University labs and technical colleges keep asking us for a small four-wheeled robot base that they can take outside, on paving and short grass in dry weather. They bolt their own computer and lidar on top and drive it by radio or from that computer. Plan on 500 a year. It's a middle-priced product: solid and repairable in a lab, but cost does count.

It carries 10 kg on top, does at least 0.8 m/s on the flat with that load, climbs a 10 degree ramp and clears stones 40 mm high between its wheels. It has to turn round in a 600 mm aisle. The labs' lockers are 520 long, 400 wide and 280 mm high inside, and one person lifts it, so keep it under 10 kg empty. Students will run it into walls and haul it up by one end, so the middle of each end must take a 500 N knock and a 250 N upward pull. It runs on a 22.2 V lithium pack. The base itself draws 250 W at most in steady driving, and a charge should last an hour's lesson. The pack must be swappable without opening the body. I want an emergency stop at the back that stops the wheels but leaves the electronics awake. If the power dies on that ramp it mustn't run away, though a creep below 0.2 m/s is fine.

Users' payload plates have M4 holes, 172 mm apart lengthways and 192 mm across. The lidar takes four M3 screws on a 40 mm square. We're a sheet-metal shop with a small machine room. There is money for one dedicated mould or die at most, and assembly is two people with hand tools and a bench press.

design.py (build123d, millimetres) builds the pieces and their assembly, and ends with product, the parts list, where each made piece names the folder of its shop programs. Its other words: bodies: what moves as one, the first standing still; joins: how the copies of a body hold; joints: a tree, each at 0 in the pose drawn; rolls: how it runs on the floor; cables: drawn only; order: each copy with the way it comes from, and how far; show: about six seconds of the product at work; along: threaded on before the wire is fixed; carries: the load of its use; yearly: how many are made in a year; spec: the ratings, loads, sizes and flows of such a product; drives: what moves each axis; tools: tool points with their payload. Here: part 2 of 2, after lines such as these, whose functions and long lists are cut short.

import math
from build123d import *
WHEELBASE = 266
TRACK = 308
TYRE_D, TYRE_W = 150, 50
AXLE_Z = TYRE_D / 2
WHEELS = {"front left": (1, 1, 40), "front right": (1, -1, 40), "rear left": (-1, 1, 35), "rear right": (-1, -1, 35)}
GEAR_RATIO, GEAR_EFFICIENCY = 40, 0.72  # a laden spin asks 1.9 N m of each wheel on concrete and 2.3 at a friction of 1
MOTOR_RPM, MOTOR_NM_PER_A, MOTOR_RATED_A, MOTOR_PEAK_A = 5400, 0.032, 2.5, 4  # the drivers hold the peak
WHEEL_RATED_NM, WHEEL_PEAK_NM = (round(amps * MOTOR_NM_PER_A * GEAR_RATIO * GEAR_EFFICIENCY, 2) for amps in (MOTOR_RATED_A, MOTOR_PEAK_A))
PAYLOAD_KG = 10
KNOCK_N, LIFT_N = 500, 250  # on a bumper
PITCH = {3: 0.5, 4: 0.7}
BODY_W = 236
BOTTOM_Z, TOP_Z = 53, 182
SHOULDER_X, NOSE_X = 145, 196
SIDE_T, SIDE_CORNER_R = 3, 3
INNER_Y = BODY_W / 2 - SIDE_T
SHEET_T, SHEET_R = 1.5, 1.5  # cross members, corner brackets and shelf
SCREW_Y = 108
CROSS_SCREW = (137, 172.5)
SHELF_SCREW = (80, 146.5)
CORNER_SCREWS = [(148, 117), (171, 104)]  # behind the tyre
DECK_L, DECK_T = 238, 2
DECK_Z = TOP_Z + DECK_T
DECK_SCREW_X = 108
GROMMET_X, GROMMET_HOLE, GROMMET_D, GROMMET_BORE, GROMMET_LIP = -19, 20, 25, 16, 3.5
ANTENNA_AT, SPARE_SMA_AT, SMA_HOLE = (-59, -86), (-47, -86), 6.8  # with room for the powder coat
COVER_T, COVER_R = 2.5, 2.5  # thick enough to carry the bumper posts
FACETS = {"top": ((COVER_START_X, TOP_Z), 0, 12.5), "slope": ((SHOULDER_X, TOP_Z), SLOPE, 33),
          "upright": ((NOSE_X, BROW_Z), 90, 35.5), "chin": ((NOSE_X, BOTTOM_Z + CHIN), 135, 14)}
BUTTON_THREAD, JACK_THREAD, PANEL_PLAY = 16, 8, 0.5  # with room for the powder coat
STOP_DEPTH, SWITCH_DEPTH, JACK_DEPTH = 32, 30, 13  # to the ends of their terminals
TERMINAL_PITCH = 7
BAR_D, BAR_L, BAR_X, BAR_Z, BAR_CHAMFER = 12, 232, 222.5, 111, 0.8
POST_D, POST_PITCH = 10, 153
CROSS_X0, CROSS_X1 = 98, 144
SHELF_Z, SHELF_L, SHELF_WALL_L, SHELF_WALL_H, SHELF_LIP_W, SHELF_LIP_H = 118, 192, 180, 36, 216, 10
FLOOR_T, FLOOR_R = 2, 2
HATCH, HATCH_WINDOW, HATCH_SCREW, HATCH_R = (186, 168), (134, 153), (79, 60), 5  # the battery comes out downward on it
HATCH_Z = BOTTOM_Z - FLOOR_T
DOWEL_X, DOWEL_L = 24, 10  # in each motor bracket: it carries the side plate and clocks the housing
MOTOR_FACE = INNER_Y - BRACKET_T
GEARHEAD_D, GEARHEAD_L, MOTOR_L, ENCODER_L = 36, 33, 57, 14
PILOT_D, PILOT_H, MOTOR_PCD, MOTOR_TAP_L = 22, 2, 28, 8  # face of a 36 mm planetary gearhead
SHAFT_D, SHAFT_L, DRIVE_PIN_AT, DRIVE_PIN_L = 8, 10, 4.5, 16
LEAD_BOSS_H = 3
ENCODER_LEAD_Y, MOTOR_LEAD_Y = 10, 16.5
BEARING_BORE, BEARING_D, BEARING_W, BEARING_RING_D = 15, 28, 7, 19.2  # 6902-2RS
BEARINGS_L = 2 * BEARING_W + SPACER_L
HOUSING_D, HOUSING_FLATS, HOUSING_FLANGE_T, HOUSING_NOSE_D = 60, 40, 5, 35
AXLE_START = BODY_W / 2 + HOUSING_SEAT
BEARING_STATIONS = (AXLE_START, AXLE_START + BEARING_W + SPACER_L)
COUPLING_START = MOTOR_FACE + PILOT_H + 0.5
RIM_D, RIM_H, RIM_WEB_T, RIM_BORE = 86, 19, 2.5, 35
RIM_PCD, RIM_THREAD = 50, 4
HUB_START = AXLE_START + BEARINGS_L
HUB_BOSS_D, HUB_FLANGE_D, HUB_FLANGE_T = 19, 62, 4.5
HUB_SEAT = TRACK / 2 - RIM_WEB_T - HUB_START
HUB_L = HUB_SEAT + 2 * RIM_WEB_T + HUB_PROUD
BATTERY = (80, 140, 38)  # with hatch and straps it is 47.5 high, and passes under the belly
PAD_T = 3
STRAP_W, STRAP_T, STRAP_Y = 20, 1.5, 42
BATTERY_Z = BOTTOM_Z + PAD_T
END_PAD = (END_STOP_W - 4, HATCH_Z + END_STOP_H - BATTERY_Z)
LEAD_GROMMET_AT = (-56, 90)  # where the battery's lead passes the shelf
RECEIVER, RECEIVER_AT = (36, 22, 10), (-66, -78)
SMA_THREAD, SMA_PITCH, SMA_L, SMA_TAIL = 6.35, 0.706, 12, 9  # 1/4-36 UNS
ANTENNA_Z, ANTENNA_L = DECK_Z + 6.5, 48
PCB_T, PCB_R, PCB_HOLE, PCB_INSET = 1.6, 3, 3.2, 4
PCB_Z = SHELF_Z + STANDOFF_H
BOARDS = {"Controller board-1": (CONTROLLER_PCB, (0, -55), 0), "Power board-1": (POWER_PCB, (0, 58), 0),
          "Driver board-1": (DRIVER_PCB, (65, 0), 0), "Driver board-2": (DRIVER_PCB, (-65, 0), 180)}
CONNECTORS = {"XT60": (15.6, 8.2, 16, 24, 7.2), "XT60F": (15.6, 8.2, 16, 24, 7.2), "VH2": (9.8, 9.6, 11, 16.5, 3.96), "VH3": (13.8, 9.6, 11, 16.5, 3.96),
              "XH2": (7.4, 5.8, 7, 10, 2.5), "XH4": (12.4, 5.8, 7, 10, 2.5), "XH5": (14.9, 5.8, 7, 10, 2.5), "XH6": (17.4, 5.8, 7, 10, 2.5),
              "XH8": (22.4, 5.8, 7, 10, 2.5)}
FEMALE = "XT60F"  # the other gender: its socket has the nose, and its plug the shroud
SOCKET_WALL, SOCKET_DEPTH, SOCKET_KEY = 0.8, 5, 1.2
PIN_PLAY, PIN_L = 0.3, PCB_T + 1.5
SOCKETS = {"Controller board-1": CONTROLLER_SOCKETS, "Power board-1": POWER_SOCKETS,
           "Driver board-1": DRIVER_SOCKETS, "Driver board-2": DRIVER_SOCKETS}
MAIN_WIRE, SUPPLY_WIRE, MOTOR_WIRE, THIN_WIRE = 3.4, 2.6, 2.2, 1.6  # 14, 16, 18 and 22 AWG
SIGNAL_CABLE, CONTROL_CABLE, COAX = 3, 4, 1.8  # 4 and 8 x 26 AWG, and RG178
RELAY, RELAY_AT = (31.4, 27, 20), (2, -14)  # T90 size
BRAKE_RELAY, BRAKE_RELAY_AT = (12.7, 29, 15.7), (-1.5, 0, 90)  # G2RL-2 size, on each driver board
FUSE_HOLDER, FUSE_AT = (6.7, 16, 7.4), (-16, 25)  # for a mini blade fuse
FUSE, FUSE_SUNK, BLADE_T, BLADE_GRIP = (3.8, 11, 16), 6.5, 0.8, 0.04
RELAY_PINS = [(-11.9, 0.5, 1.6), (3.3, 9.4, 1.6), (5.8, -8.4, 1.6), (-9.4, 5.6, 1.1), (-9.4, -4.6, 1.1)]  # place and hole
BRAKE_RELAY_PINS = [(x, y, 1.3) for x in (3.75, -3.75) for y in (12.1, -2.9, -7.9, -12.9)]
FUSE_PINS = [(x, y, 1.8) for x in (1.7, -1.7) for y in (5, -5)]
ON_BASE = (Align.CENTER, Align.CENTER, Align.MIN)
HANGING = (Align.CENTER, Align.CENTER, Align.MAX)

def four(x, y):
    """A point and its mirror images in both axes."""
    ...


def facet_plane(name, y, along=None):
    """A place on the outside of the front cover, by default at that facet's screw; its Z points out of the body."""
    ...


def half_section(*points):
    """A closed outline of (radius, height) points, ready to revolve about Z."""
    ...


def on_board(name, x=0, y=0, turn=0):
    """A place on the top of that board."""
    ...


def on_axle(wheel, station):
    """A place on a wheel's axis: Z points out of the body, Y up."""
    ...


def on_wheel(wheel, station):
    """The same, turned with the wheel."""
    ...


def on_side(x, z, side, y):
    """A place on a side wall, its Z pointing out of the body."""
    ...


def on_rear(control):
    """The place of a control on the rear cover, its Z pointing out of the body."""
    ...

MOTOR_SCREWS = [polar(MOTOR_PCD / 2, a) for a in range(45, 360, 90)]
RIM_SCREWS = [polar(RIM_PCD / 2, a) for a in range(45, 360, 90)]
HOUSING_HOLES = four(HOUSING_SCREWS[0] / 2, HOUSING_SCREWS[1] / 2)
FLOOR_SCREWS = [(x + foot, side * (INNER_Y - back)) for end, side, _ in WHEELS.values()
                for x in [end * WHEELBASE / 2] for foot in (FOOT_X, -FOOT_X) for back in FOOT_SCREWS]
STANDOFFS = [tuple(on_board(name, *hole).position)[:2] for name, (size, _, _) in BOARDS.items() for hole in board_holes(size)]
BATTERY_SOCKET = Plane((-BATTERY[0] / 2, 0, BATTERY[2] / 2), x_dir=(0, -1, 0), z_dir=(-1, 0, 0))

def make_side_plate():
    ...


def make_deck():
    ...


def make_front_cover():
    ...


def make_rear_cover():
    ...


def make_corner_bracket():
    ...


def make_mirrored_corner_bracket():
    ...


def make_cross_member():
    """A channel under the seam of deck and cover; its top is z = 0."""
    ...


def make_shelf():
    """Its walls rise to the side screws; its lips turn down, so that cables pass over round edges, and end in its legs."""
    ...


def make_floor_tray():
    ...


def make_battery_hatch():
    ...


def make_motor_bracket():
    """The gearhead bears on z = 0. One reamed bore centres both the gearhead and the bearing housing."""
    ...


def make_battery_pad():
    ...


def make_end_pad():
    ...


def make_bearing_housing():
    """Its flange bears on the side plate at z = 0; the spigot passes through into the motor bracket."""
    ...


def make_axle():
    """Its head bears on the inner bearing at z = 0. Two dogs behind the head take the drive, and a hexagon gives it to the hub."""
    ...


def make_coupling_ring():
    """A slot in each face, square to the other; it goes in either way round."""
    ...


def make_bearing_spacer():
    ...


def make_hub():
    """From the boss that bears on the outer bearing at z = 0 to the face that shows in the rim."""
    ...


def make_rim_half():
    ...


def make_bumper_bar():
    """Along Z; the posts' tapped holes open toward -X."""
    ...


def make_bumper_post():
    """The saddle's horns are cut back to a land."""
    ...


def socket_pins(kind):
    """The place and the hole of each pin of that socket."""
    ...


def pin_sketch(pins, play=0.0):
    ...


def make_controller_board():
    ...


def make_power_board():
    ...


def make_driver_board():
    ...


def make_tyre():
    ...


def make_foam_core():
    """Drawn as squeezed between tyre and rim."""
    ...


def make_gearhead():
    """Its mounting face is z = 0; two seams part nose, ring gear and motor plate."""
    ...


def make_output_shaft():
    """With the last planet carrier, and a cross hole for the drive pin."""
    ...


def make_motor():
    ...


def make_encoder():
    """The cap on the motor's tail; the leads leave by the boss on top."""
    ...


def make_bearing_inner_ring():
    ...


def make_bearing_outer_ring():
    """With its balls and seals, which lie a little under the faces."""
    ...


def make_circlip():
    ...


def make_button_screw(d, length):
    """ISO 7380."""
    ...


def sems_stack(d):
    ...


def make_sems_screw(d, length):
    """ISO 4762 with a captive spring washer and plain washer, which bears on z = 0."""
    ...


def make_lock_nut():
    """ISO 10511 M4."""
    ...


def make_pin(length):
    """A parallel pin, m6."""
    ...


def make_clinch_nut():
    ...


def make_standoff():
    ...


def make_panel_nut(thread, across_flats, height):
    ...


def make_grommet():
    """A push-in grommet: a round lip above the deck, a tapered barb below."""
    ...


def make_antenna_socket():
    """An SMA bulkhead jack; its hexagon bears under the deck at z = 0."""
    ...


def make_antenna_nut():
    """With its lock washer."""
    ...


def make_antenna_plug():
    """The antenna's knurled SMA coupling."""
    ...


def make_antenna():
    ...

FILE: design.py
def make_battery():
    """A female XT60 is sunk into its rear side."""
    length, width = CONNECTORS[FEMALE][:2]
    nose = offset(keyed_nose(FEMALE), BLADE_GRIP / 2, kind=Kind.INTERSECTION)
    with BuildPart() as battery:
        Box(*BATTERY, align=ON_BASE)
        fillet(battery.edges().filter_by(Axis.Y), 3)
        with BuildSketch(BATTERY_SOCKET):
            Rectangle(length + SOCKET_WALL, width + SOCKET_WALL)
            add(nose, mode=Mode.SUBTRACT)
        extrude(amount=-SOCKET_DEPTH, mode=Mode.SUBTRACT)
    return battery.part


def make_strap():
    """A closed loop round the battery and under its hatch, with its hook-and-loop lap on top."""
    height = FLOOR_T + PAD_T + BATTERY[2]
    with BuildPart() as strap:
        with BuildSketch(Plane.XZ) as loop:
            with Locations((0, height / 2)):
                inside = Rectangle(BATTERY[0], height)
            fillet(loop.vertices().group_by(Axis.Y)[-1], 3)
            inside = loop.sketch_local.face()
            offset(amount=STRAP_T)
            add(inside, mode=Mode.SUBTRACT)
            with Locations((0, height + 1.5 * STRAP_T)):
                Rectangle(BATTERY[0] * 0.7, STRAP_T)
        extrude(amount=STRAP_W / 2, both=True)
    return strap.part


def make_receiver():
    with BuildPart() as receiver:
        Box(*RECEIVER, align=ON_BASE)
        fillet(receiver.edges().filter_by(Axis.Z), 2)
    return receiver.part


def panel_button(head, depth):
    """A 16 mm panel switch with two terminals; head is its outline before the panel."""
    with BuildPart() as button:
        revolve(half_section((0, 5 - depth), (7.5, 5 - depth), (7.5, -12), (BUTTON_THREAD / 2, -12), (BUTTON_THREAD / 2, 0), *head), Axis.Z)
        with Locations((0, 0, -depth)), GridLocations(TERMINAL_PITCH, 0, 2, 1):
            Box(0.8, 4, 6, align=ON_BASE)
    return button.part


def make_stop_button():
    return panel_button([(9.5, 0), (9.5, 5), (6, 5), (6, 9), (12, 10), (12, 14), (9, 16.5), (0, 17.5)], STOP_DEPTH)


def make_main_switch():
    return panel_button([(9, 0), (9, 1), (8, 2), (6, 2), (6, 3.5), (0, 3.5)], SWITCH_DEPTH)


def make_charging_socket():
    """For a 5.5 x 2.1 barrel plug."""
    with BuildPart() as jack:
        revolve(half_section((0, -JACK_DEPTH), (3.25, -JACK_DEPTH), (3.25, -8), (JACK_THREAD / 2, -8), (JACK_THREAD / 2, 0), (5, 0), (5, 2),
                             (2.85, 2), (2.85, -7), (1, -7), (1, 1), (0, 1)), Axis.Z)
    return jack.part


def keyed_nose(kind):
    """The plug's nose; two bevelled corners let it in one way only."""
    length, width = CONNECTORS[kind][:2]
    with BuildSketch() as nose:
        Rectangle(length - 2 * SOCKET_WALL, width - 2 * SOCKET_WALL)
        chamfer(nose.vertices().group_by(Axis.X)[0], SOCKET_KEY)
    return nose.sketch


def shroud(kind):
    """The wall round the nose."""
    with BuildSketch() as wall:
        Rectangle(*CONNECTORS[kind][:2])
        add(keyed_nose(kind), mode=Mode.SUBTRACT)
    return wall.sketch


def make_socket(kind):
    length, width, height = CONNECTORS[kind][:3]
    with BuildPart() as socket:
        Box(length, width, height - SOCKET_DEPTH, align=ON_BASE)
        extrude(Plane.XY.offset(height) * (keyed_nose if kind == FEMALE else shroud)(kind), amount=-SOCKET_DEPTH)
        extrude(pin_sketch(socket_pins(kind), PIN_PLAY), amount=-PIN_L)
    return socket.part


def make_plug(kind):
    """Drawn as mated, over the board's top at z = 0."""
    length, width, height, mated, _ = CONNECTORS[kind]
    with BuildPart() as plug:
        with Locations((0, 0, height)):
            Box(length, width, mated - height, align=ON_BASE)
        extrude(Plane.XY.offset(height) * (shroud if kind == FEMALE else keyed_nose)(kind), amount=-SOCKET_DEPTH)
    return plug.part


def make_relay(size, pins):
    with BuildPart() as relay:
        Box(*size, align=ON_BASE)
        chamfer(relay.edges().group_by(Axis.Z)[-1], 0.8)
        extrude(pin_sketch(pins, PIN_PLAY), amount=-PIN_L)
    return relay.part


def make_fuse_holder():
    with BuildPart() as holder:
        Box(*FUSE_HOLDER, align=ON_BASE)
        with Locations((0, 0, FUSE_HOLDER[2])):
            Box(BLADE_T - BLADE_GRIP, FUSE[1], FUSE_SUNK, align=HANGING, mode=Mode.SUBTRACT)
        extrude(pin_sketch(FUSE_PINS, PIN_PLAY), amount=-PIN_L)
    return holder.part


def make_fuse():
    with BuildPart() as fuse:
        Box(FUSE[0], FUSE[1], FUSE[2] - FUSE_SUNK, align=ON_BASE)
        Box(BLADE_T, FUSE[1], FUSE_SUNK, align=HANGING)
    return fuse.part


# ================================================================ places of the copies
ENDS = [Rot(0, 0, 0), Rot(0, 0, 180)]  # the front half, and the same turned to the rear
TURNED_OVER = Rot(180, 0, 0)
SOCKET_LIST = [(kind, board, on_board(board, x, y, turn)) for board, sockets in SOCKETS.items() for kind, x, y, turn in sockets.values()]
DRIVERS = ("Driver board-1", "Driver board-2")
BATTERY_PLUG = Pos(0, 0, BATTERY_Z) * Location(BATTERY_SOCKET) * Pos(0, 0, -CONNECTORS[FEMALE][2])
CROSS_SCREWS = [on_side(end * CROSS_SCREW[0], CROSS_SCREW[1], side, BODY_W / 2) for end, side, _ in WHEELS.values()]
SHELF_SCREWS = [on_side(end * SHELF_SCREW[0], SHELF_SCREW[1], side, BODY_W / 2) for end, side, _ in WHEELS.values()]
BRACKET_SCREWS = [on_side(end * x, z, side, BODY_W / 2) for end, side, _ in WHEELS.values() for x, z in CORNER_SCREWS]
COVER_SCREWS = [end * Location(facet_plane(name, y)) for end in ENDS for y in (SCREW_Y, -SCREW_Y) for name in FACETS]
DECK_SCREWS = [Pos(x, y, DECK_Z) for x, y in four(DECK_SCREW_X, SCREW_Y)]
HATCH_SCREWS = [Pos(x, y, HATCH_Z) * TURNED_OVER for x, y in four(*HATCH_SCREW)]
BODY_SCREWS = CROSS_SCREWS + SHELF_SCREWS + BRACKET_SCREWS + COVER_SCREWS + DECK_SCREWS + HATCH_SCREWS
POSTS = [end * Location(Plane((NOSE_X + COVER_T, y, BAR_Z), x_dir=(0, 0, 1), z_dir=(1, 0, 0))) for end in ENDS for y in (POST_PITCH / 2, -POST_PITCH / 2)]


def behind(places, grip):
    """The same places on the far side of the sheets, facing the other way."""
    return [at * Pos(0, 0, -grip) * TURNED_OVER for at in places]


NUTS = (behind(CROSS_SCREWS + SHELF_SCREWS + BRACKET_SCREWS, SIDE_T + SHEET_T) + behind(COVER_SCREWS, COVER_T + SHEET_T)
        + behind(DECK_SCREWS, DECK_T + SHEET_T) + behind(HATCH_SCREWS, 2 * FLOOR_T))


def sockets_of(kind):
    return [at for k, _, at in SOCKET_LIST if k == kind]


if __name__ == "__main__":
    side_plate, corner_bracket, mirrored_bracket, cross_member = make_side_plate(), make_corner_bracket(), make_mirrored_corner_bracket(), make_cross_member()
    motor_bracket, housing, hub, rim_half = make_motor_bracket(), make_bearing_housing(), make_hub(), make_rim_half()
    axle, coupling_ring, spacer, end_pad = make_axle(), make_coupling_ring(), make_bearing_spacer(), make_end_pad()
    dowel, drive_pin, grommet, brake_relay = make_pin(DOWEL_L), make_pin(DRIVE_PIN_L), make_grommet(), make_relay(BRAKE_RELAY, BRAKE_RELAY_PINS)
    bar, post, driver_board, strap = make_bumper_bar(), make_bumper_post(), make_driver_board(), make_strap()
    gearhead, motor, encoder, shaft = make_gearhead(), make_motor(), make_encoder(), make_output_shaft()
    outer_ring, inner_ring, circlip = make_bearing_outer_ring(), make_bearing_inner_ring(), make_circlip()
    tyre, core = make_tyre(), make_foam_core()
    m4x8, m4x12, m3x10, m3x6 = make_button_screw(4, 8), make_button_screw(4, 12), make_button_screw(3, 10), make_button_screw(3, 6)
    rim_screw, centre_screw, bumper_screw = make_sems_screw(RIM_THREAD, 20), make_sems_screw(3, 12), make_sems_screw(4, 30)
    rim_nut, clinch_nut, standoff, button_nut = make_lock_nut(), make_clinch_nut(), make_standoff(), make_panel_nut(BUTTON_THREAD, 19, 3)
    socket, plug = {kind: make_socket(kind) for kind in CONNECTORS}, {kind: make_plug(kind) for kind in CONNECTORS}
    side_wall = Location(Plane.XZ.offset(INNER_Y))
    inside_wall = Location(Plane.XZ.offset(-INNER_Y))
    assembly = Compound(children=[
        Pos(0, 0, BOTTOM_Z) * make_floor_tray(),  # Floor tray-1
        *[end * side_wall * side_plate for end in reversed(ENDS)],  # Side plate
        *[end * inside_wall * corner_bracket for end in ENDS],  # Corner bracket
        *[end * inside_wall * mirrored_bracket for end in reversed(ENDS)],  # Mirrored corner bracket
        *[end * Pos(0, 0, TOP_Z) * cross_member for end in ENDS],  # Cross member
        Pos(0, 0, SHELF_Z) * make_shelf(),  # Shelf-1
        Pos(0, 0, TOP_Z) * make_deck(),  # Deck-1
        ENDS[0] * make_front_cover(),  # Front cover-1
        ENDS[1] * make_rear_cover(),  # Rear cover-1
        *[end * Location((BAR_X, 0, BAR_Z), (90, 0, 0)) * bar for end in ENDS],  # Bumper bar
        *[at * post for at in POSTS],  # Bumper post
        *[at * bumper_screw for at in behind(POSTS, COVER_T)],  # Bumper screw
        *[at * m4x8 for at in BODY_SCREWS],  # Body screw
        *[at * clinch_nut for at in NUTS],  # Clinch nut
        *[Pos(x, y, BOTTOM_Z) * TURNED_OVER * m4x8 for x, y in FLOOR_SCREWS],  # Floor screw
        *[on_axle(w, MOTOR_FACE) * motor_bracket for w in WHEELS],  # Motor bracket
        *[on_axle(w, MOTOR_FACE) * Pos(DOWEL_X, 0) * dowel for w in WHEELS],  # Dowel
        *[on_axle(w, MOTOR_FACE) * gearhead for w in WHEELS],  # Gearhead
        *[on_axle(w, MOTOR_FACE - GEARHEAD_L) * motor for w in WHEELS],  # Motor
        *[on_axle(w, MOTOR_FACE - GEARHEAD_L - MOTOR_L) * encoder for w in WHEELS],  # Encoder
        *[on_wheel(w, MOTOR_FACE) * shaft for w in WHEELS],  # Output shaft
        *[on_wheel(w, MOTOR_FACE + DRIVE_PIN_AT) * Location((-DRIVE_PIN_L / 2, 0, 0), (0, 90, 0)) * drive_pin for w in WHEELS],  # Drive pin
        *[on_wheel(w, COUPLING_START) * coupling_ring for w in WHEELS],  # Coupling ring
        *[on_axle(w, INNER_Y) * Pos(x, y) * m3x10 for w in WHEELS for x, y in MOTOR_SCREWS],  # Motor screw
        *[on_axle(w, BODY_W / 2) * housing for w in WHEELS],  # Bearing housing
        *[on_axle(w, BODY_W / 2 + HOUSING_FLANGE_T) * Pos(x, y) * m4x12 for w in WHEELS for x, y in HOUSING_HOLES],  # Housing screw
        *[on_axle(w, at) * outer_ring for w in WHEELS for at in BEARING_STATIONS],  # Bearing outer ring
        *[on_axle(w, at) * inner_ring for w in WHEELS for at in BEARING_STATIONS],  # Bearing inner ring
        *[on_axle(w, AXLE_START + BEARING_W) * circlip for w in WHEELS],  # Circlip
        *[on_axle(w, AXLE_START + BEARING_W) * spacer for w in WHEELS],  # Bearing spacer
        *[on_wheel(w, AXLE_START) * axle for w in WHEELS],  # Axle
        *[on_wheel(w, HUB_START) * hub for w in WHEELS],  # Hub
        *[on_wheel(w, HUB_START + HUB_L) * centre_screw for w in WHEELS],  # Centre screw
        *[on_wheel(w, TRACK / 2) * way * rim_half for w in WHEELS for way in (TURNED_OVER, Location())],  # Rim half
        *[on_wheel(w, TRACK / 2 + RIM_WEB_T) * Pos(x, y) * rim_screw for w in WHEELS for x, y in RIM_SCREWS],  # Rim screw
        *[on_wheel(w, HUB_START + HUB_SEAT - HUB_FLANGE_T) * Pos(x, y) * TURNED_OVER * rim_nut for w in WHEELS for x, y in RIM_SCREWS],  # Rim nut
        *[on_wheel(w, TRACK / 2) * tyre for w in WHEELS],  # Tyre
        *[on_wheel(w, TRACK / 2) * core for w in WHEELS],  # Foam core
        Pos(0, 0, HATCH_Z) * make_battery_hatch(),  # Battery hatch-1
        Pos(0, 0, BOTTOM_Z) * make_battery_pad(),  # Battery pad-1
        Pos(0, 0, BATTERY_Z) * make_battery(),  # Battery-1
        *[end * Location(Plane.XZ.offset(BATTERY[1] / 2)) * Pos(0, BATTERY_Z + END_PAD[1] / 2) * end_pad for end in ENDS],  # End pad
        BATTERY_PLUG * plug[FEMALE],  # Battery plug-1
        *[Pos(0, y, HATCH_Z) * strap for y in (STRAP_Y, -STRAP_Y)],  # Strap
        *[Pos(x, y, SHELF_Z) * standoff for x, y in STANDOFFS],  # Standoff
        *[Pos(x, y, PCB_Z + PCB_T) * m3x6 for x, y in STANDOFFS],  # Board screw
        on_board("Controller board-1") * Pos(0, 0, -PCB_T) * make_controller_board(),  # Controller board-1
        on_board("Power board-1") * Pos(0, 0, -PCB_T) * make_power_board(),  # Power board-1
        *[on_board(name) * Pos(0, 0, -PCB_T) * driver_board for name in DRIVERS],  # Driver board
        on_board("Power board-1", *RELAY_AT) * make_relay(RELAY, RELAY_PINS),  # Relay-1
        *[on_board(name, *BRAKE_RELAY_AT) * brake_relay for name in DRIVERS],  # Brake relay
        on_board("Power board-1", *FUSE_AT) * make_fuse_holder(),  # Fuse holder-1
        on_board("Power board-1", *FUSE_AT) * Pos(0, 0, FUSE_HOLDER[2]) * make_fuse(),  # Fuse-1
        *[at * socket["XT60"] for at in sockets_of("XT60")],  # XT60 socket
        *[at * plug["XT60"] for at in sockets_of("XT60")],  # XT60 plug
        *[at * socket["XT60F"] for at in sockets_of("XT60F")],  # XT60F socket
        *[at * plug["XT60F"] for at in sockets_of("XT60F")],  # XT60F plug
        *[at * socket["VH3"] for at in sockets_of("VH3")],  # VH3 socket
        *[at * plug["VH3"] for at in sockets_of("VH3")],  # VH3 plug
        *[at * socket["VH2"] for at in sockets_of("VH2")],  # VH2 socket
        *[at * plug["VH2"] for at in sockets_of("VH2")],  # VH2 plug
        *[at * socket["XH2"] for at in sockets_of("XH2")],  # XH2 socket
        *[at * plug["XH2"] for at in sockets_of("XH2")],  # XH2 plug
        *[at * socket["XH4"] for at in sockets_of("XH4")],  # XH4 socket
        *[at * plug["XH4"] for at in sockets_of("XH4")],  # XH4 plug
        *[at * socket["XH5"] for at in sockets_of("XH5")],  # XH5 socket
        *[at * plug["XH5"] for at in sockets_of("XH5")],  # XH5 plug
        *[at * socket["XH6"] for at in sockets_of("XH6")],  # XH6 socket
        *[at * plug["XH6"] for at in sockets_of("XH6")],  # XH6 plug
        *[at * socket["XH8"] for at in sockets_of("XH8")],  # XH8 socket
        *[at * plug["XH8"] for at in sockets_of("XH8")],  # XH8 plug
        Pos(*RECEIVER_AT, SHELF_Z + SHEET_T) * make_receiver(),  # Receiver-1
        on_rear("stop") * make_stop_button(),  # Stop button-1
        on_rear("switch") * make_main_switch(),  # Main switch-1
        *[at * button_nut for at in behind([on_rear("stop"), on_rear("switch")], COVER_T)],  # Button nut
        on_rear("charge") * make_charging_socket(),  # Charging socket-1
        on_rear("charge") * Pos(0, 0, -COVER_T) * TURNED_OVER * make_panel_nut(JACK_THREAD, 13, 4),  # Socket nut-1
        Pos(GROMMET_X, 0, TOP_Z) * grommet,  # Grommet-1
        Pos(*LEAD_GROMMET_AT, SHELF_Z + SHEET_T - DECK_T) * grommet,  # Grommet-2
        Pos(*ANTENNA_AT, TOP_Z) * make_antenna_socket(),  # Antenna socket-1
        Pos(*ANTENNA_AT, DECK_Z) * make_antenna_nut(),  # Antenna nut-1
        Pos(*ANTENNA_AT, ANTENNA_Z) * make_antenna_plug(),  # Antenna plug-1
        Pos(*ANTENNA_AT, ANTENNA_Z) * make_antenna(),  # Antenna-1
    ])


# ================================================================ harness
BEND_DIAMETERS = 3.6
LEAD_TAIL, FAN_X = 9, -140
LOOP_X, LOOP_Z = (-61, 40), 106  # the battery lead's slack lies between the battery and the shelf
# The heights at which the cables cross over the boards
LEVELS = {"main": 165, "charge": 156, "supply": 155, "motor": 154, "control": 153, "signal": 150, "left encoder": 164, "right encoder": 160}
COAX_LEVELS = (141, 158)
POLES = ((1, "red plastic"), (-1, "black plastic"))
DRIVER_WIRES = ((-2, SUPPLY_WIRE, "black plastic"), (0, SUPPLY_WIRE, "red plastic"), (2, THIN_WIRE, "yellow plastic"))  # return, VM and COIL


def lead(d, finish, *corners):
    """A cable along straight runs, with a bend of an even radius at each corner."""
    points = [Vector(*c) for c in corners]
    ways = [(b - a).normalized() for a, b in zip(points, points[1:])]
    through = [(points[0], ways[0])]
    for corner, before, after in zip(points[1:], ways, ways[1:]):
        tangent = BEND_DIAMETERS * d * math.tan(math.radians(before.get_angle(after)) / 2)
        through += [(corner - before * tangent, before), (corner + after * tangent, after)]
    through.append((points[-1], ways[-1]))
    return {"d": d, "finish": finish, "through": [["chassis", [round(v, 2) for v in at], [round(v, 3) for v in way]] for at, way in through]}


def plug_top(board, socket, pole=0):
    """Where a lead leaves that plug; pole counts half pitches from its middle."""
    kind, x, y, turn = SOCKETS[board][socket]
    _, _, _, mated, pitch = CONNECTORS[kind]
    return tuple((on_board(board, x, y, turn) * Pos(pole * pitch / 2, 0, mated)).position)


def arch(d, finish, start, end, z):
    """A cable that rises from one place, runs level at z and comes down on another."""
    return lead(d, finish, start, *[(x, y, z) for x, y, _ in (start, end)], end)


def rear_leads(d, control, depth, spread, z):
    """The pair of wires from a control on the rear cover to its plug on the power board: aside first, then up over the shelf."""
    leads = []
    for pole, finish in POLES:
        px, py, pz = plug_top("Power board-1", control, pole)
        terminal, tail = [tuple((on_rear(control) * Pos(-pole * spread / 2, 0, -deep)).position) for deep in (depth, depth + LEAD_TAIL - pole)]
        leads.append(lead(d, finish, terminal, tail, (FAN_X - pole, py, tail[2]), (-CROSS_X0, py, z), (px, py, z), (px, py, pz)))
    return leads


def harness():
    cables = []
    for pole, finish in POLES:
        x, y, z = plug_top("Power board-1", "battery", pole)
        mated, pitch = CONNECTORS[FEMALE][3:]
        start = (BATTERY_PLUG * Pos(pole * pitch / 2, 0, mated)).position
        back, front, riser, high = LOOP_X[0], LOOP_X[1] + pole * pitch / 2, LEAD_GROMMET_AT[0], LEVELS["main"]
        cables.append(lead(MAIN_WIRE, finish, tuple(start), (back, start.Y, start.Z), (back, start.Y, LOOP_Z), (front, start.Y, LOOP_Z), (front, y, LOOP_Z),
                           (riser, y, LOOP_Z), (riser, y, high), (x, y, high), (x, y, z)))
    cables += rear_leads(MAIN_WIRE, "switch", SWITCH_DEPTH, TERMINAL_PITCH, LEVELS["main"])
    cables += rear_leads(THIN_WIRE, "charge", JACK_DEPTH, JACK_THREAD / 2, LEVELS["charge"])
    cables += rear_leads(THIN_WIRE, "stop", STOP_DEPTH, TERMINAL_PITCH, LEVELS["signal"])
    for name, driver in zip(("front", "rear"), DRIVERS):
        for pole, d, finish in DRIVER_WIRES:
            cables.append(arch(d, finish, plug_top("Power board-1", f"{name} driver", pole), plug_top(driver, "supply", pole), LEVELS["supply"]))
        cables.append(arch(CONTROL_CABLE, "grey plastic", plug_top("Controller board-1", f"{name} driver"), plug_top(driver, "control"), LEVELS["control"]))
    for wheel, (end, side, _) in WHEELS.items():
        x, boss_z = end * WHEELBASE / 2, AXLE_Z + GEARHEAD_D / 2 + LEAD_BOSS_H
        for pole, finish in POLES:
            start = plug_top("Driver board-1" if end > 0 else "Driver board-2", "motor a" if side == end else "motor b", pole)
            cables.append(arch(MOTOR_WIRE, finish, start, (x, start[1], boss_z), LEVELS["motor"]))
        cables.append(arch(SIGNAL_CABLE, "grey plastic", plug_top("Controller board-1", wheel), (x, side * ENCODER_LEAD_Y, boss_z),
                           LEVELS["left encoder" if side > 0 else "right encoder"]))
    cables.append(arch(SIGNAL_CABLE, "grey plastic", plug_top("Power board-1", "logic"), plug_top("Controller board-1", "logic"), LEVELS["signal"]))
    (x, y), (length, width, height), (ax, ay), (low, high) = RECEIVER_AT, RECEIVER, ANTENNA_AT, COAX_LEVELS
    top, start_x, loop_x = SHELF_Z + SHEET_T + height, x - length / 3, x + width
    cables.append(arch(SIGNAL_CABLE, "grey plastic", plug_top("Controller board-1", "receiver"), (x + length / 4, y, top), LEVELS["signal"]))
    # The antenna's lead lies in a loop, so that the deck can be lifted.
    cables.append(lead(COAX, "#b5763c plastic", (start_x, y, top), (start_x, y, low), (start_x, y + width, low), (loop_x, y + width, low), (loop_x, y + width, high),
                       (loop_x, ay - width, high), (ax, ay - width, high), (ax, ay, high), (ax, ay, TOP_Z - SMA_TAIL)))
    return cables


# ================================================================ joins and order
def copies(piece, count, index=0):
    """The names of the index-th run of count copies."""
    return [f"{piece}-{index * count + k + 1}" for k in range(count)]


def put(names, way=None, travel=30):
    return {"put": names} if way is None else {"put": names, "from": [round(v, 4) for v in way], "travel": travel}


def z_of(place):
    return tuple(place.z_axis.direction)


UP, DOWN = (0, 0, 1), (0, 0, -1)
CORNER_BRACKETS = {(1, 1): "Corner bracket-1", (-1, -1): "Corner bracket-2", (1, -1): "Mirrored corner bracket-1", (-1, 1): "Mirrored corner bracket-2"}


def cross_member_at(place):
    return "Cross member-1" if place.position.X > 0 else "Cross member-2"


def corner_bracket_at(place):
    return CORNER_BRACKETS[1 if place.position.X > 0 else -1, 1 if place.position.Y > 0 else -1]


# For each body screw, in turn: the piece that it fixes, and the piece that carries its clinch nut.
SCREWED = ([("cross", cross_member_at(at)) for at in CROSS_SCREWS] + [("shelf", "Shelf-1") for _ in SHELF_SCREWS]
           + [("corner", corner_bracket_at(at)) for at in BRACKET_SCREWS]
           + [("cover", cross_member_at(at) if at.position.Z > TOP_Z else corner_bracket_at(at)) for at in COVER_SCREWS]
           + [("deck", cross_member_at(at)) for at in DECK_SCREWS] + [("hatch", "Floor tray-1") for _ in HATCH_SCREWS])
CONNECTOR_NAMES = [(f"{kind} socket-{n + 1}", f"{kind} plug-{n + 1}", board) for kind in CONNECTORS
                   for n, board in enumerate(b for k, b, _ in SOCKET_LIST if k == kind)]
SOLDERED = ([(socket_name, board) for socket_name, _, board in CONNECTOR_NAMES] + [("Relay-1", "Power board-1"), ("Fuse holder-1", "Power board-1")]
            + list(zip(copies("Brake relay", 2), DRIVERS)))

def with_nuts(piece):
    """The steps that press a sheet piece's clinch nuts in."""
    return [put([piece])] + [put([f"Clinch nut-{n + 1}"], z_of(NUTS[n]), 3) for n, (_, carrier) in enumerate(SCREWED) if carrier == piece]


def body_screws(fixing, side=0):
    return [put([f"Body screw-{n + 1}"], z_of(at), 12) for n, at in enumerate(BODY_SCREWS) if SCREWED[n][0] == fixing and side * at.position.Y >= 0]


def joins():
    # The wheels' centre screws, and all screws without a spring washer, go in with medium threadlocker, which has no join here
    pairs = [[f"Clinch nut-{n + 1}", carrier, "press"] for n, (_, carrier) in enumerate(SCREWED)]
    pairs += [[name, "Shelf-1", "press"] for name in copies("Standoff", len(STANDOFFS))]
    pairs += [[part, board, "solder"] for part, board in SOLDERED]
    pairs += [["Receiver-1", "Shelf-1", "glue"], *([pad, "Battery hatch-1", "glue"] for pad in ["Battery pad-1", *copies("End pad", 2)])]
    # The drive pin is pressed in with the shaft's end lying in a V-block, so that no force passes the gearhead.
    for i in range(len(WHEELS)):
        n = i + 1
        pairs += [[f"Dowel-{n}", f"Motor bracket-{n}", "press"], [f"Drive pin-{n}", f"Output shaft-{n}", "press"]]
        pairs += [[name, f"Axle-{n}", "press"] for name in copies("Bearing inner ring", 2, i)]
    # Plugs and fuse are held by sprung contacts and latches, and pull out by hand
    pairs += [[plug_name, socket_name, "press"] for socket_name, plug_name, _ in CONNECTOR_NAMES]
    pairs += [["Battery plug-1", "Battery-1", "press"], ["Fuse-1", "Fuse holder-1", "press"]]
    # The straps are drawn tight and closed by hook and loop
    pairs += [[name, "Battery-1", "tie"] for name in copies("Strap", 2)]
    # The foam core is cut a little too large, and so presses each bead against its rim half
    pairs += [[f"Tyre-{i + 1}", half, "press"] for i in range(len(WHEELS)) for half in copies("Rim half", 2, i)]
    return pairs


def order():
    steps = with_nuts("Floor tray-1")
    outward = [(0, side, 0) for _, side, _ in WHEELS.values()]
    for i, (wheel, out) in enumerate(zip(WHEELS, outward)):
        n = i + 1
        drive = [put([f"{part}-{n}" for part in ("Gearhead", "Motor", "Encoder", "Output shaft")]),
                 put([f"Drive pin-{n}"], z_of(on_wheel(wheel, 0) * Rot(0, 90, 0)), 20),
                 {"group": f"{wheel} bracket", "steps": [put([f"Motor bracket-{n}"]), put([f"Dowel-{n}"], out, 10)]},
                 put([f"@{wheel} bracket"], out, 60), put(copies("Motor screw", 4, i), out, 15)]
        steps += [{"group": f"{wheel} drive", "steps": drive}, put([f"@{wheel} drive"], UP, 60), put(copies("Floor screw", 4, i), DOWN, 12)]
    shelf = with_nuts("Shelf-1") + [put(copies("Standoff", len(STANDOFFS)), DOWN, 12), put(["Grommet-2"], UP, 12)]
    for i, board in enumerate(BOARDS):
        shelf += [{"group": board.lower(), "steps": [put([board]), put([part for part, on in SOLDERED if on == board], UP, 10)]},
                  put([f"@{board.lower()}"], UP, 40), put(copies("Board screw", 4, i), UP, 30)]
    steps += [{"group": "electronics", "steps": shelf + [put(["Receiver-1"], UP, 40)]}, put(["@electronics"], UP, 80)]
    # The side plates close on the standing shelf; the left one brings the cross members with it.
    for n, side in ((1, 1), (2, -1)):
        parts = [CORNER_BRACKETS[end, side] for end in (1, -1)]
        fitting = [step for name in parts for step in ({"group": name.lower(), "steps": with_nuts(name)}, put([f"@{name.lower()}"], (0, -side, 0)))]
        fitting += body_screws("corner", side)
        if side > 0:
            fitting += [step for name in copies("Cross member", 2) for step in ({"group": name.lower(), "steps": with_nuts(name)}, put([f"@{name.lower()}"], UP))]
            fitting += body_screws("cross", side)
        steps += [{"group": f"side {n}", "steps": [put([f"Side plate-{n}"]), *fitting]}, put([f"@side {n}"], (0, side, 0), 250 if side > 0 else 50), *body_screws("shelf", side)]
    steps += body_screws("cross", -1)
    for i, (wheel, out) in enumerate(zip(WHEELS, outward)):
        n = i + 1
        inner, outer = zip(copies("Bearing outer ring", 2, i), copies("Bearing inner ring", 2, i))
        cartridge = [put([f"Bearing housing-{n}"]), put(list(inner), out, 25), put([f"Circlip-{n}"], out, 18), put([f"Axle-{n}"], -Vector(out), 45),
                     put([f"Bearing spacer-{n}"], out, 25), put(list(outer), out, 18)]
        steps += [put([f"Coupling ring-{n}"], out, 15), {"group": f"{wheel} axle", "steps": cartridge}, put([f"@{wheel} axle"], out, 20),
                  put(copies("Housing screw", 4, i), out, 16)]
    for i, (cover, end) in enumerate((("Front cover-1", 1), ("Rear cover-1", -1))):
        out, inward = (end, 0, 0), (-end, 0, 0)
        fitting = [put([cover])]
        if end < 0:
            normal = Vector(z_of(on_rear("stop")))
            fitting += [put(["Stop button-1", "Main switch-1"], normal, 40), put(copies("Button nut", 2), -normal, 35),
                        put(["Charging socket-1"], out, 20), put(["Socket nut-1"], inward, 15)]
        fitting += [put(copies("Bumper post", 2, i), out), put([f"Bumper bar-{i + 1}"], out), put(copies("Bumper screw", 2, i), inward, 35)]
        steps += [{"group": cover.lower(), "steps": fitting}, put([f"@{cover.lower()}"], out, 90)]
    battery = [put(["Battery hatch-1"]), put(["Battery pad-1"], UP), put(["End pad-1"], (0, 1, 0)), put(["End pad-2"], (0, -1, 0)), put(["Battery-1"], UP),
               {"put": copies("Strap", 2), "in_place": "threaded"}, put(["Battery plug-1"], z_of(BATTERY_PLUG), 10)]
    steps += [*body_screws("cover"), {"group": "battery", "steps": battery}, put(["@battery"], DOWN, 55), *body_screws("hatch")]
    steps += [put([plug_name for _, plug_name, _ in CONNECTOR_NAMES], UP, 60)]
    for i, (wheel, out) in enumerate(zip(WHEELS, outward)):
        n = i + 1
        inner, outer = copies("Rim half", 2, i)
        bolted = [put([f"Hub-{n}"]), put([inner], out, 40), put([f"Tyre-{n}", f"Foam core-{n}"], out, 50), put([outer], out, 40),
                  put(copies("Rim screw", 4, i), out, 35), put(copies("Rim nut", 4, i), -Vector(out), 20)]
        steps += [{"group": f"{wheel} wheel", "steps": bolted}, put([f"@{wheel} wheel"], out, 40), put([f"Centre screw-{n}"], out, 35)]
    deck = [put(["Deck-1"]), put(["Grommet-1"], UP, 12), put(["Antenna socket-1"], DOWN, 15), put(["Antenna nut-1"], UP, 15), put(["Antenna plug-1", "Antenna-1"], UP, 15)]
    return steps + [put(["Fuse-1"], UP, 60), {"group": "deck", "steps": deck}, put(["@deck"], UP), *body_screws("deck")]


def made(folder, material, finish, **more):
    return {"folder": folder, "material": material, "finish": finish, **more}


def bought(name, material, finish, grams, **more):
    return {"bought": name, "material": material, "finish": finish, "grams": grams, **more}


def thread(male, d, start, end, pitch=None):
    return {"male": male, "d": d, "pitch": pitch or PITCH[d], "from": list(start), "to": list(end)}


def sems(d, length, grams, lock=""):
    return bought(f"socket cap screw M{d}x{length} with captive spring and plain washer{lock}", "stainless steel 304", "stainless steel", grams,
                  threads=[thread(True, d, (0, 0, 0), (0, 0, sems_stack(d) - length))])


def axial(male, d, pitch, z0, z1):
    return [thread(male, d, (0, 0, z0), (0, 0, z1), pitch)]


SHEET_ALLOY, BAR_ALLOY = "aluminium 5052-H32", "aluminium 6061-T6"
BLACK, OFF_WHITE = "#1b1b1f paint", "#f1efe6 paint"
GEARMOTOR = "DC gear motor 24 V 45 W, 36 mm planetary 40:1, cross-drilled shaft, with Hall encoder"
TYRE = "tyre 6 x 2 with closed-cell foam core turned from block"
STUB_ANTENNA = "stub antenna 2.4 GHz, SMA"
CONNECTOR_LOOKS = {"XT60": ("Amass XT60, male on the board, 30 A", "yellow plastic", 3.5), "XT60F": ("Amass XT60, female on the board, 30 A", "yellow plastic", 3.5),
                   "VH2": ("JST VH 2-way, 10 A", "white plastic", 0.8), "VH3": ("JST VH 3-way, 10 A", "white plastic", 1.1),
                   "XH2": ("JST XH 2-way, 3 A", "white plastic", 0.3), "XH4": ("JST XH 4-way, 3 A", "white plastic", 0.4),
                   "XH5": ("JST XH 5-way, 3 A", "white plastic", 0.5), "XH6": ("JST XH 6-way, 3 A", "white plastic", 0.6), "XH8": ("JST XH 8-way, 3 A", "white plastic", 0.8)}
WHEEL_PARTS = {"Output shaft": 1, "Drive pin": 1, "Coupling ring": 1, "Axle": 1, "Bearing inner ring": 2, "Bearing spacer": 1, "Hub": 1, "Centre screw": 1,
               "Rim half": 2, "Rim screw": 4, "Rim nut": 4, "Tyre": 1, "Foam core": 1}

product = {
    "name": "Four-wheel skid-steer robot base",
    "yearly": 500,
    "pieces": {
        "Floor tray": made("floor_tray", SHEET_ALLOY, BLACK),
        "Battery hatch": made("battery_hatch", SHEET_ALLOY, BLACK),
        "Side plate": made("side_plate", SHEET_ALLOY, BLACK),
        "Corner bracket": made("corner_bracket", SHEET_ALLOY, "aluminium"),
        "Mirrored corner bracket": made("mirrored_corner_bracket", SHEET_ALLOY, "aluminium"),
        "Cross member": made("cross_member", SHEET_ALLOY, "aluminium"),
        "Shelf": made("shelf", SHEET_ALLOY, "aluminium"),
        "Deck": made("deck", SHEET_ALLOY, BLACK),
        "Front cover": made("front_cover", SHEET_ALLOY, OFF_WHITE),
        "Rear cover": made("rear_cover", SHEET_ALLOY, OFF_WHITE),
        "Bumper bar": made("bumper_bar", BAR_ALLOY, "black anodised"),
        "Bumper post": made("bumper_post", BAR_ALLOY, "black anodised"),
        "Motor bracket": made("motor_bracket", "mild steel S235", "zinc steel"),
        "Bearing housing": made("bearing_housing", BAR_ALLOY, "aluminium"),
        "Axle": made("axle", "steel C45", "blackened steel"),
        "Coupling ring": made("coupling_ring", "phosphor bronze", "bronze"),
        "Bearing spacer": made("bearing_spacer", BAR_ALLOY, "aluminium"),
        "Hub": made("hub", BAR_ALLOY, "black anodised"),
        "Rim half": made("rim_half", "aluminium A380", "aluminium"),
        "Battery pad": made("battery_pad", "foam", "dark grey foam"),
        "End pad": made("end_pad", "foam", "dark grey foam"),
        "Controller board": made("controller_board", "FR4", "green plastic"),
        "Power board": made("power_board", "FR4", "green plastic"),
        "Driver board": made("driver_board", "FR4", "green plastic"),
        "Gearhead": bought(GEARMOTOR, "steel", "steel", 175, threads=[thread(False, 3, (x, y, 0), (x, y, -MOTOR_TAP_L)) for x, y in MOTOR_SCREWS]),
        "Motor": bought(GEARMOTOR, "steel", "zinc steel", 230),
        "Encoder": bought(GEARMOTOR, "PA6", "black plastic", 15),
        "Output shaft": bought(GEARMOTOR, "steel", "steel", 19),
        "Drive pin": bought("hardened dowel pin ISO 8734 3 x 16", "steel", "steel", 0.9),
        "Dowel": {"bought": "ISO2338 3x10"},
        "Bearing outer ring": {"bought": "BEARING 6902"},
        "Bearing inner ring": {"bought": "BEARING 6902"},
        "Circlip": bought("circlip DIN 472 28 x 1.2, zinc flake", "spring steel", "zinc steel", 1.8, flexible=True),
        "Tyre": bought(TYRE, "rubber NR", "black rubber", 270),
        "Foam core": bought(TYRE, "foam", "dark grey foam", 70),
        "Body screw": {"bought": "ISO7380 M4x8", "finish": "stainless steel"},
        "Floor screw": {"bought": "ISO7380 M4x8", "finish": "stainless steel"},
        "Housing screw": {"bought": "ISO7380 M4x12", "finish": "stainless steel"},
        "Motor screw": {"bought": "ISO7380 M3x10", "finish": "stainless steel"},
        "Board screw": {"bought": "ISO7380 M3x6", "finish": "stainless steel"},
        "Rim nut": {"bought": "ISO10511 M4"},
        "Clinch nut": {"bought": "CLINCH M4"},
        "Standoff": {"bought": "STANDOFF M3x8"},
        "Rim screw": sems(RIM_THREAD, 20, 3.4),
        "Centre screw": sems(3, 12, 1.3, ", precoated with medium thread lock"),
        "Bumper screw": sems(4, 30, 4),
        "Battery": bought("lithium battery pack 22.2 V 5 Ah, 30 A, with protection board, thermistor, its own 30 A fuse and an XT60 socket", "PVC", "#2456b0 plastic", 880),
        "Battery plug": bought("Amass XT60H, male cable plug, 30 A", "PA6 V0", "yellow plastic", 3.5),
        "Strap": bought("hook-and-loop battery strap 20 x 300", "fabric", "black fabric", 6),
        "Receiver": bought("radio receiver 2.4 GHz, 5 V 0.3 W, with adhesive pad", "ABS", "black plastic", 12),
        "Relay": bought("PCB relay T90, 30 A 28 V DC, coil 24 V 0.9 W", "PBT-GF30 V0", "black plastic", 28),
        "Brake relay": bought("PCB relay G2RL-2, two changeover contacts 8 A 30 V DC, coil 24 V 0.4 W", "PBT-GF30 V0", "black plastic", 12),
        "Fuse holder": bought("PCB holder for a mini blade fuse, 30 A", "PA6 V0", "black plastic", 2),
        "Fuse": bought("mini blade fuse 20 A 32 V", "PA6 V0", "yellow plastic", 1),
        "Stop button": bought("emergency stop button 16 mm, latching, normally closed, 3 A 30 V", "PA6", "red plastic", 18, threads=axial(True, BUTTON_THREAD, 1, 0, -12)),
        "Main switch": bought("latching push switch 16 mm, 20 A 30 V DC", "stainless steel 304", "stainless steel", 20, threads=axial(True, BUTTON_THREAD, 1, 0, -12)),
        "Button nut": bought("panel nut M16x1", "brass", "nickel", 3, threads=axial(False, BUTTON_THREAD, 1, 0, 3)),
        "Charging socket": {"bought": "JACK 5.5x2.1"},
        "Socket nut": {"bought": "ISO4035 M8x1"},
        "Grommet": bought("rubber grommet 16 x 20 x 2", "rubber EPDM", "black rubber", 2.5),
        "Antenna socket": bought("SMA bulkhead jack with RG178 lead", "brass", "gold", 4, threads=axial(True, SMA_THREAD, SMA_PITCH, 0, SMA_L)),
        "Antenna nut": bought("SMA panel nut 1/4-36 with lock washer", "brass", "gold", 0.6, threads=axial(False, SMA_THREAD, SMA_PITCH, 0, 2.6)),
        "Antenna plug": bought(STUB_ANTENNA, "brass", "gold", 2.5, threads=axial(False, SMA_THREAD, SMA_PITCH, 0, TOP_Z + SMA_L - ANTENNA_Z)),
        "Antenna": bought(STUB_ANTENNA, "ABS", "black plastic", 3),
        **{f"{kind} {half}": bought(f"{name}, {half}", "PA6 V0", finish, grams) for kind, (name, finish, grams) in CONNECTOR_LOOKS.items() for half in ("socket", "plug")},
    },
    "bodies": {"chassis": ["Floor tray-1"],
               **{f"{wheel} wheel": [name for piece, count in WHEEL_PARTS.items() for name in copies(piece, count, i)] for i, wheel in enumerate(WHEELS)}},
    "joins": joins(),
    "joints": [{"name": wheel, "type": "hinge", "on": "chassis", "moves": f"{wheel} wheel", "at": [end * WHEELBASE / 2, side * (AXLE_START + BEARINGS_L / 2), AXLE_Z], "axis": [0, 1, 0]}
               for wheel, (end, side, _) in WHEELS.items()],
    # The speed is that at rated torque and the motors' 24 V, from a nearly full pack; at 22.2 V it is about 9% less
    "drives": [{"joint": wheel, "by": [f"Gearhead-{i + 1}", f"Output shaft-{i + 1}"], "rated": WHEEL_RATED_NM, "peak": WHEEL_PEAK_NM,
                "speed": MOTOR_RPM / GEAR_RATIO * 6, "brake": False} for i, wheel in enumerate(WHEELS)],
    "rolls": {"along": [1, 0, 0], "wheels": [[wheel, f"Tyre-{i + 1}"] for i, wheel in enumerate(WHEELS)]},
    "tools": [{"on": "Deck-1", "at": [0, 0, DECK_Z], "payload_kg": PAYLOAD_KG}],
    "carries": [{"on": ["Deck-1"], "newtons": round(PAYLOAD_KG * 9.81)}],
    # Rails
    #   PACK, 22.2 V 20 A: battery with its own fuse, 14 AWG pair, male XT60 and 20 A fuse on the power board. The pair has 330 mm of slack under the shelf, so the battery
    #     is lowered on its hatch, drawn out between the wheels and unplugged there. The charging socket feeds it through a diode and the 20 A fuse (25.2 V 2 A, 22 AWG pair, VH plug).
    #   VBAT, 22.2 V 3 A: PACK through the main switch (14 AWG pair; its XT60 is of the other gender, so it can't be swapped with the battery's), damped by a bulk capacitor.
    #   ARMED, 22.2 V 1.5 A: VBAT through a small fuse and the stop button. It charges the drivers' capacitors through 22 ohms.
    #   COIL, 22.2 V 0.1 A: ARMED through a MOSFET that closes about half a second later. It feeds the coils of all three relays and wakes the bridges.
    #   VM, 22.2 V 16 A peak: PACK through the 30 A relay; a 16 AWG pair and COIL's 22 AWG wire, with 3-way VH plugs, to each driver board (8 A peak).
    #     It branches off between the 20 A fuse and the main switch, so that rolling motors can't feed COIL once the switch is open.
    #   5 V 3 A and 12 V 3 A: step-down converters on VBAT; 5 V goes to the controller by the logic cable, both to the payload socket, the only 4-way VH, whose lead is the user's and passes the grommet.
    #   3.3 V 0.3 A: regulator on the controller, for the processor, the inertial sensor and the encoders.
    # Loads and inputs
    #   Front motors, 2.5 A rated and 4 A peak each: the two DRV8874 bridges of Driver board-1, through its brake relay; an 18 AWG pair with a VH plug each. Rear motors: the same from Driver board-2.
    #   A bridge makes its own dead time and chops at 4 A. It reports the current in driving and in braking, and the controller brakes by lowering the duty, into the battery, within 4 A.
    #   Each driver board takes direction and PWM from the controller and returns both currents by an 8-core cable.
    #     In turns the controller caps the duty at 22.2 V over the pack's voltage, 88% when freshly charged.
    #   Four Hall encoders: a timer input of the controller each, by a 4-core cable.
    #   Stop button: normally closed (22 AWG pair, XH plug). It drops COIL: the relay cuts VM, and each brake relay takes its motors off their bridges and puts 3.9 ohms across them.
    #     The logic stays on and senses COIL. Switched off or unplugged it brakes likewise: laden, it stops in about 0.2 m and creeps down 10 degrees at under 0.1 m/s. There is no holding brake.
    #   Receiver: a serial port of the controller by a 4-core cable; RG178 from it to the antenna socket.
    #   Only the encoders, on 3.3 V, have 4-way XH plugs. The two leads with 5 V are keyed by empty ways: the receiver's plug is 5-way, the logic cable's 6-way.
    #   USB: a micro-B socket on the controller for the user's lead, with a TVS array on both data lines.
    "cables": harness(),
    "order": order(),
    "show": [{"move": {"roll": 500}, "seconds": 2}, {"move": {"roll": -250}, "seconds": 2.5}, {"move": {"roll": 0}, "seconds": 1.5}],
    "spec": {"size": [2 * BAR_X + BAR_D, TRACK + TYRE_W, ANTENNA_Z + ANTENNA_L], "grams": 8500, "volts": 22.2, "watts": 250,
             "loads": [{"joint": wheel, "newton_metres": WHEEL_PEAK_NM} for wheel in WHEELS]
             + [{"on": "Bumper bar-1", "newtons": newtons, "way": way, "at": [BAR_X, 0, BAR_Z]} for newtons, way in ((KNOCK_N, [-1, 0, 0]), (LIFT_N, [0, 0, 1]))]},
}
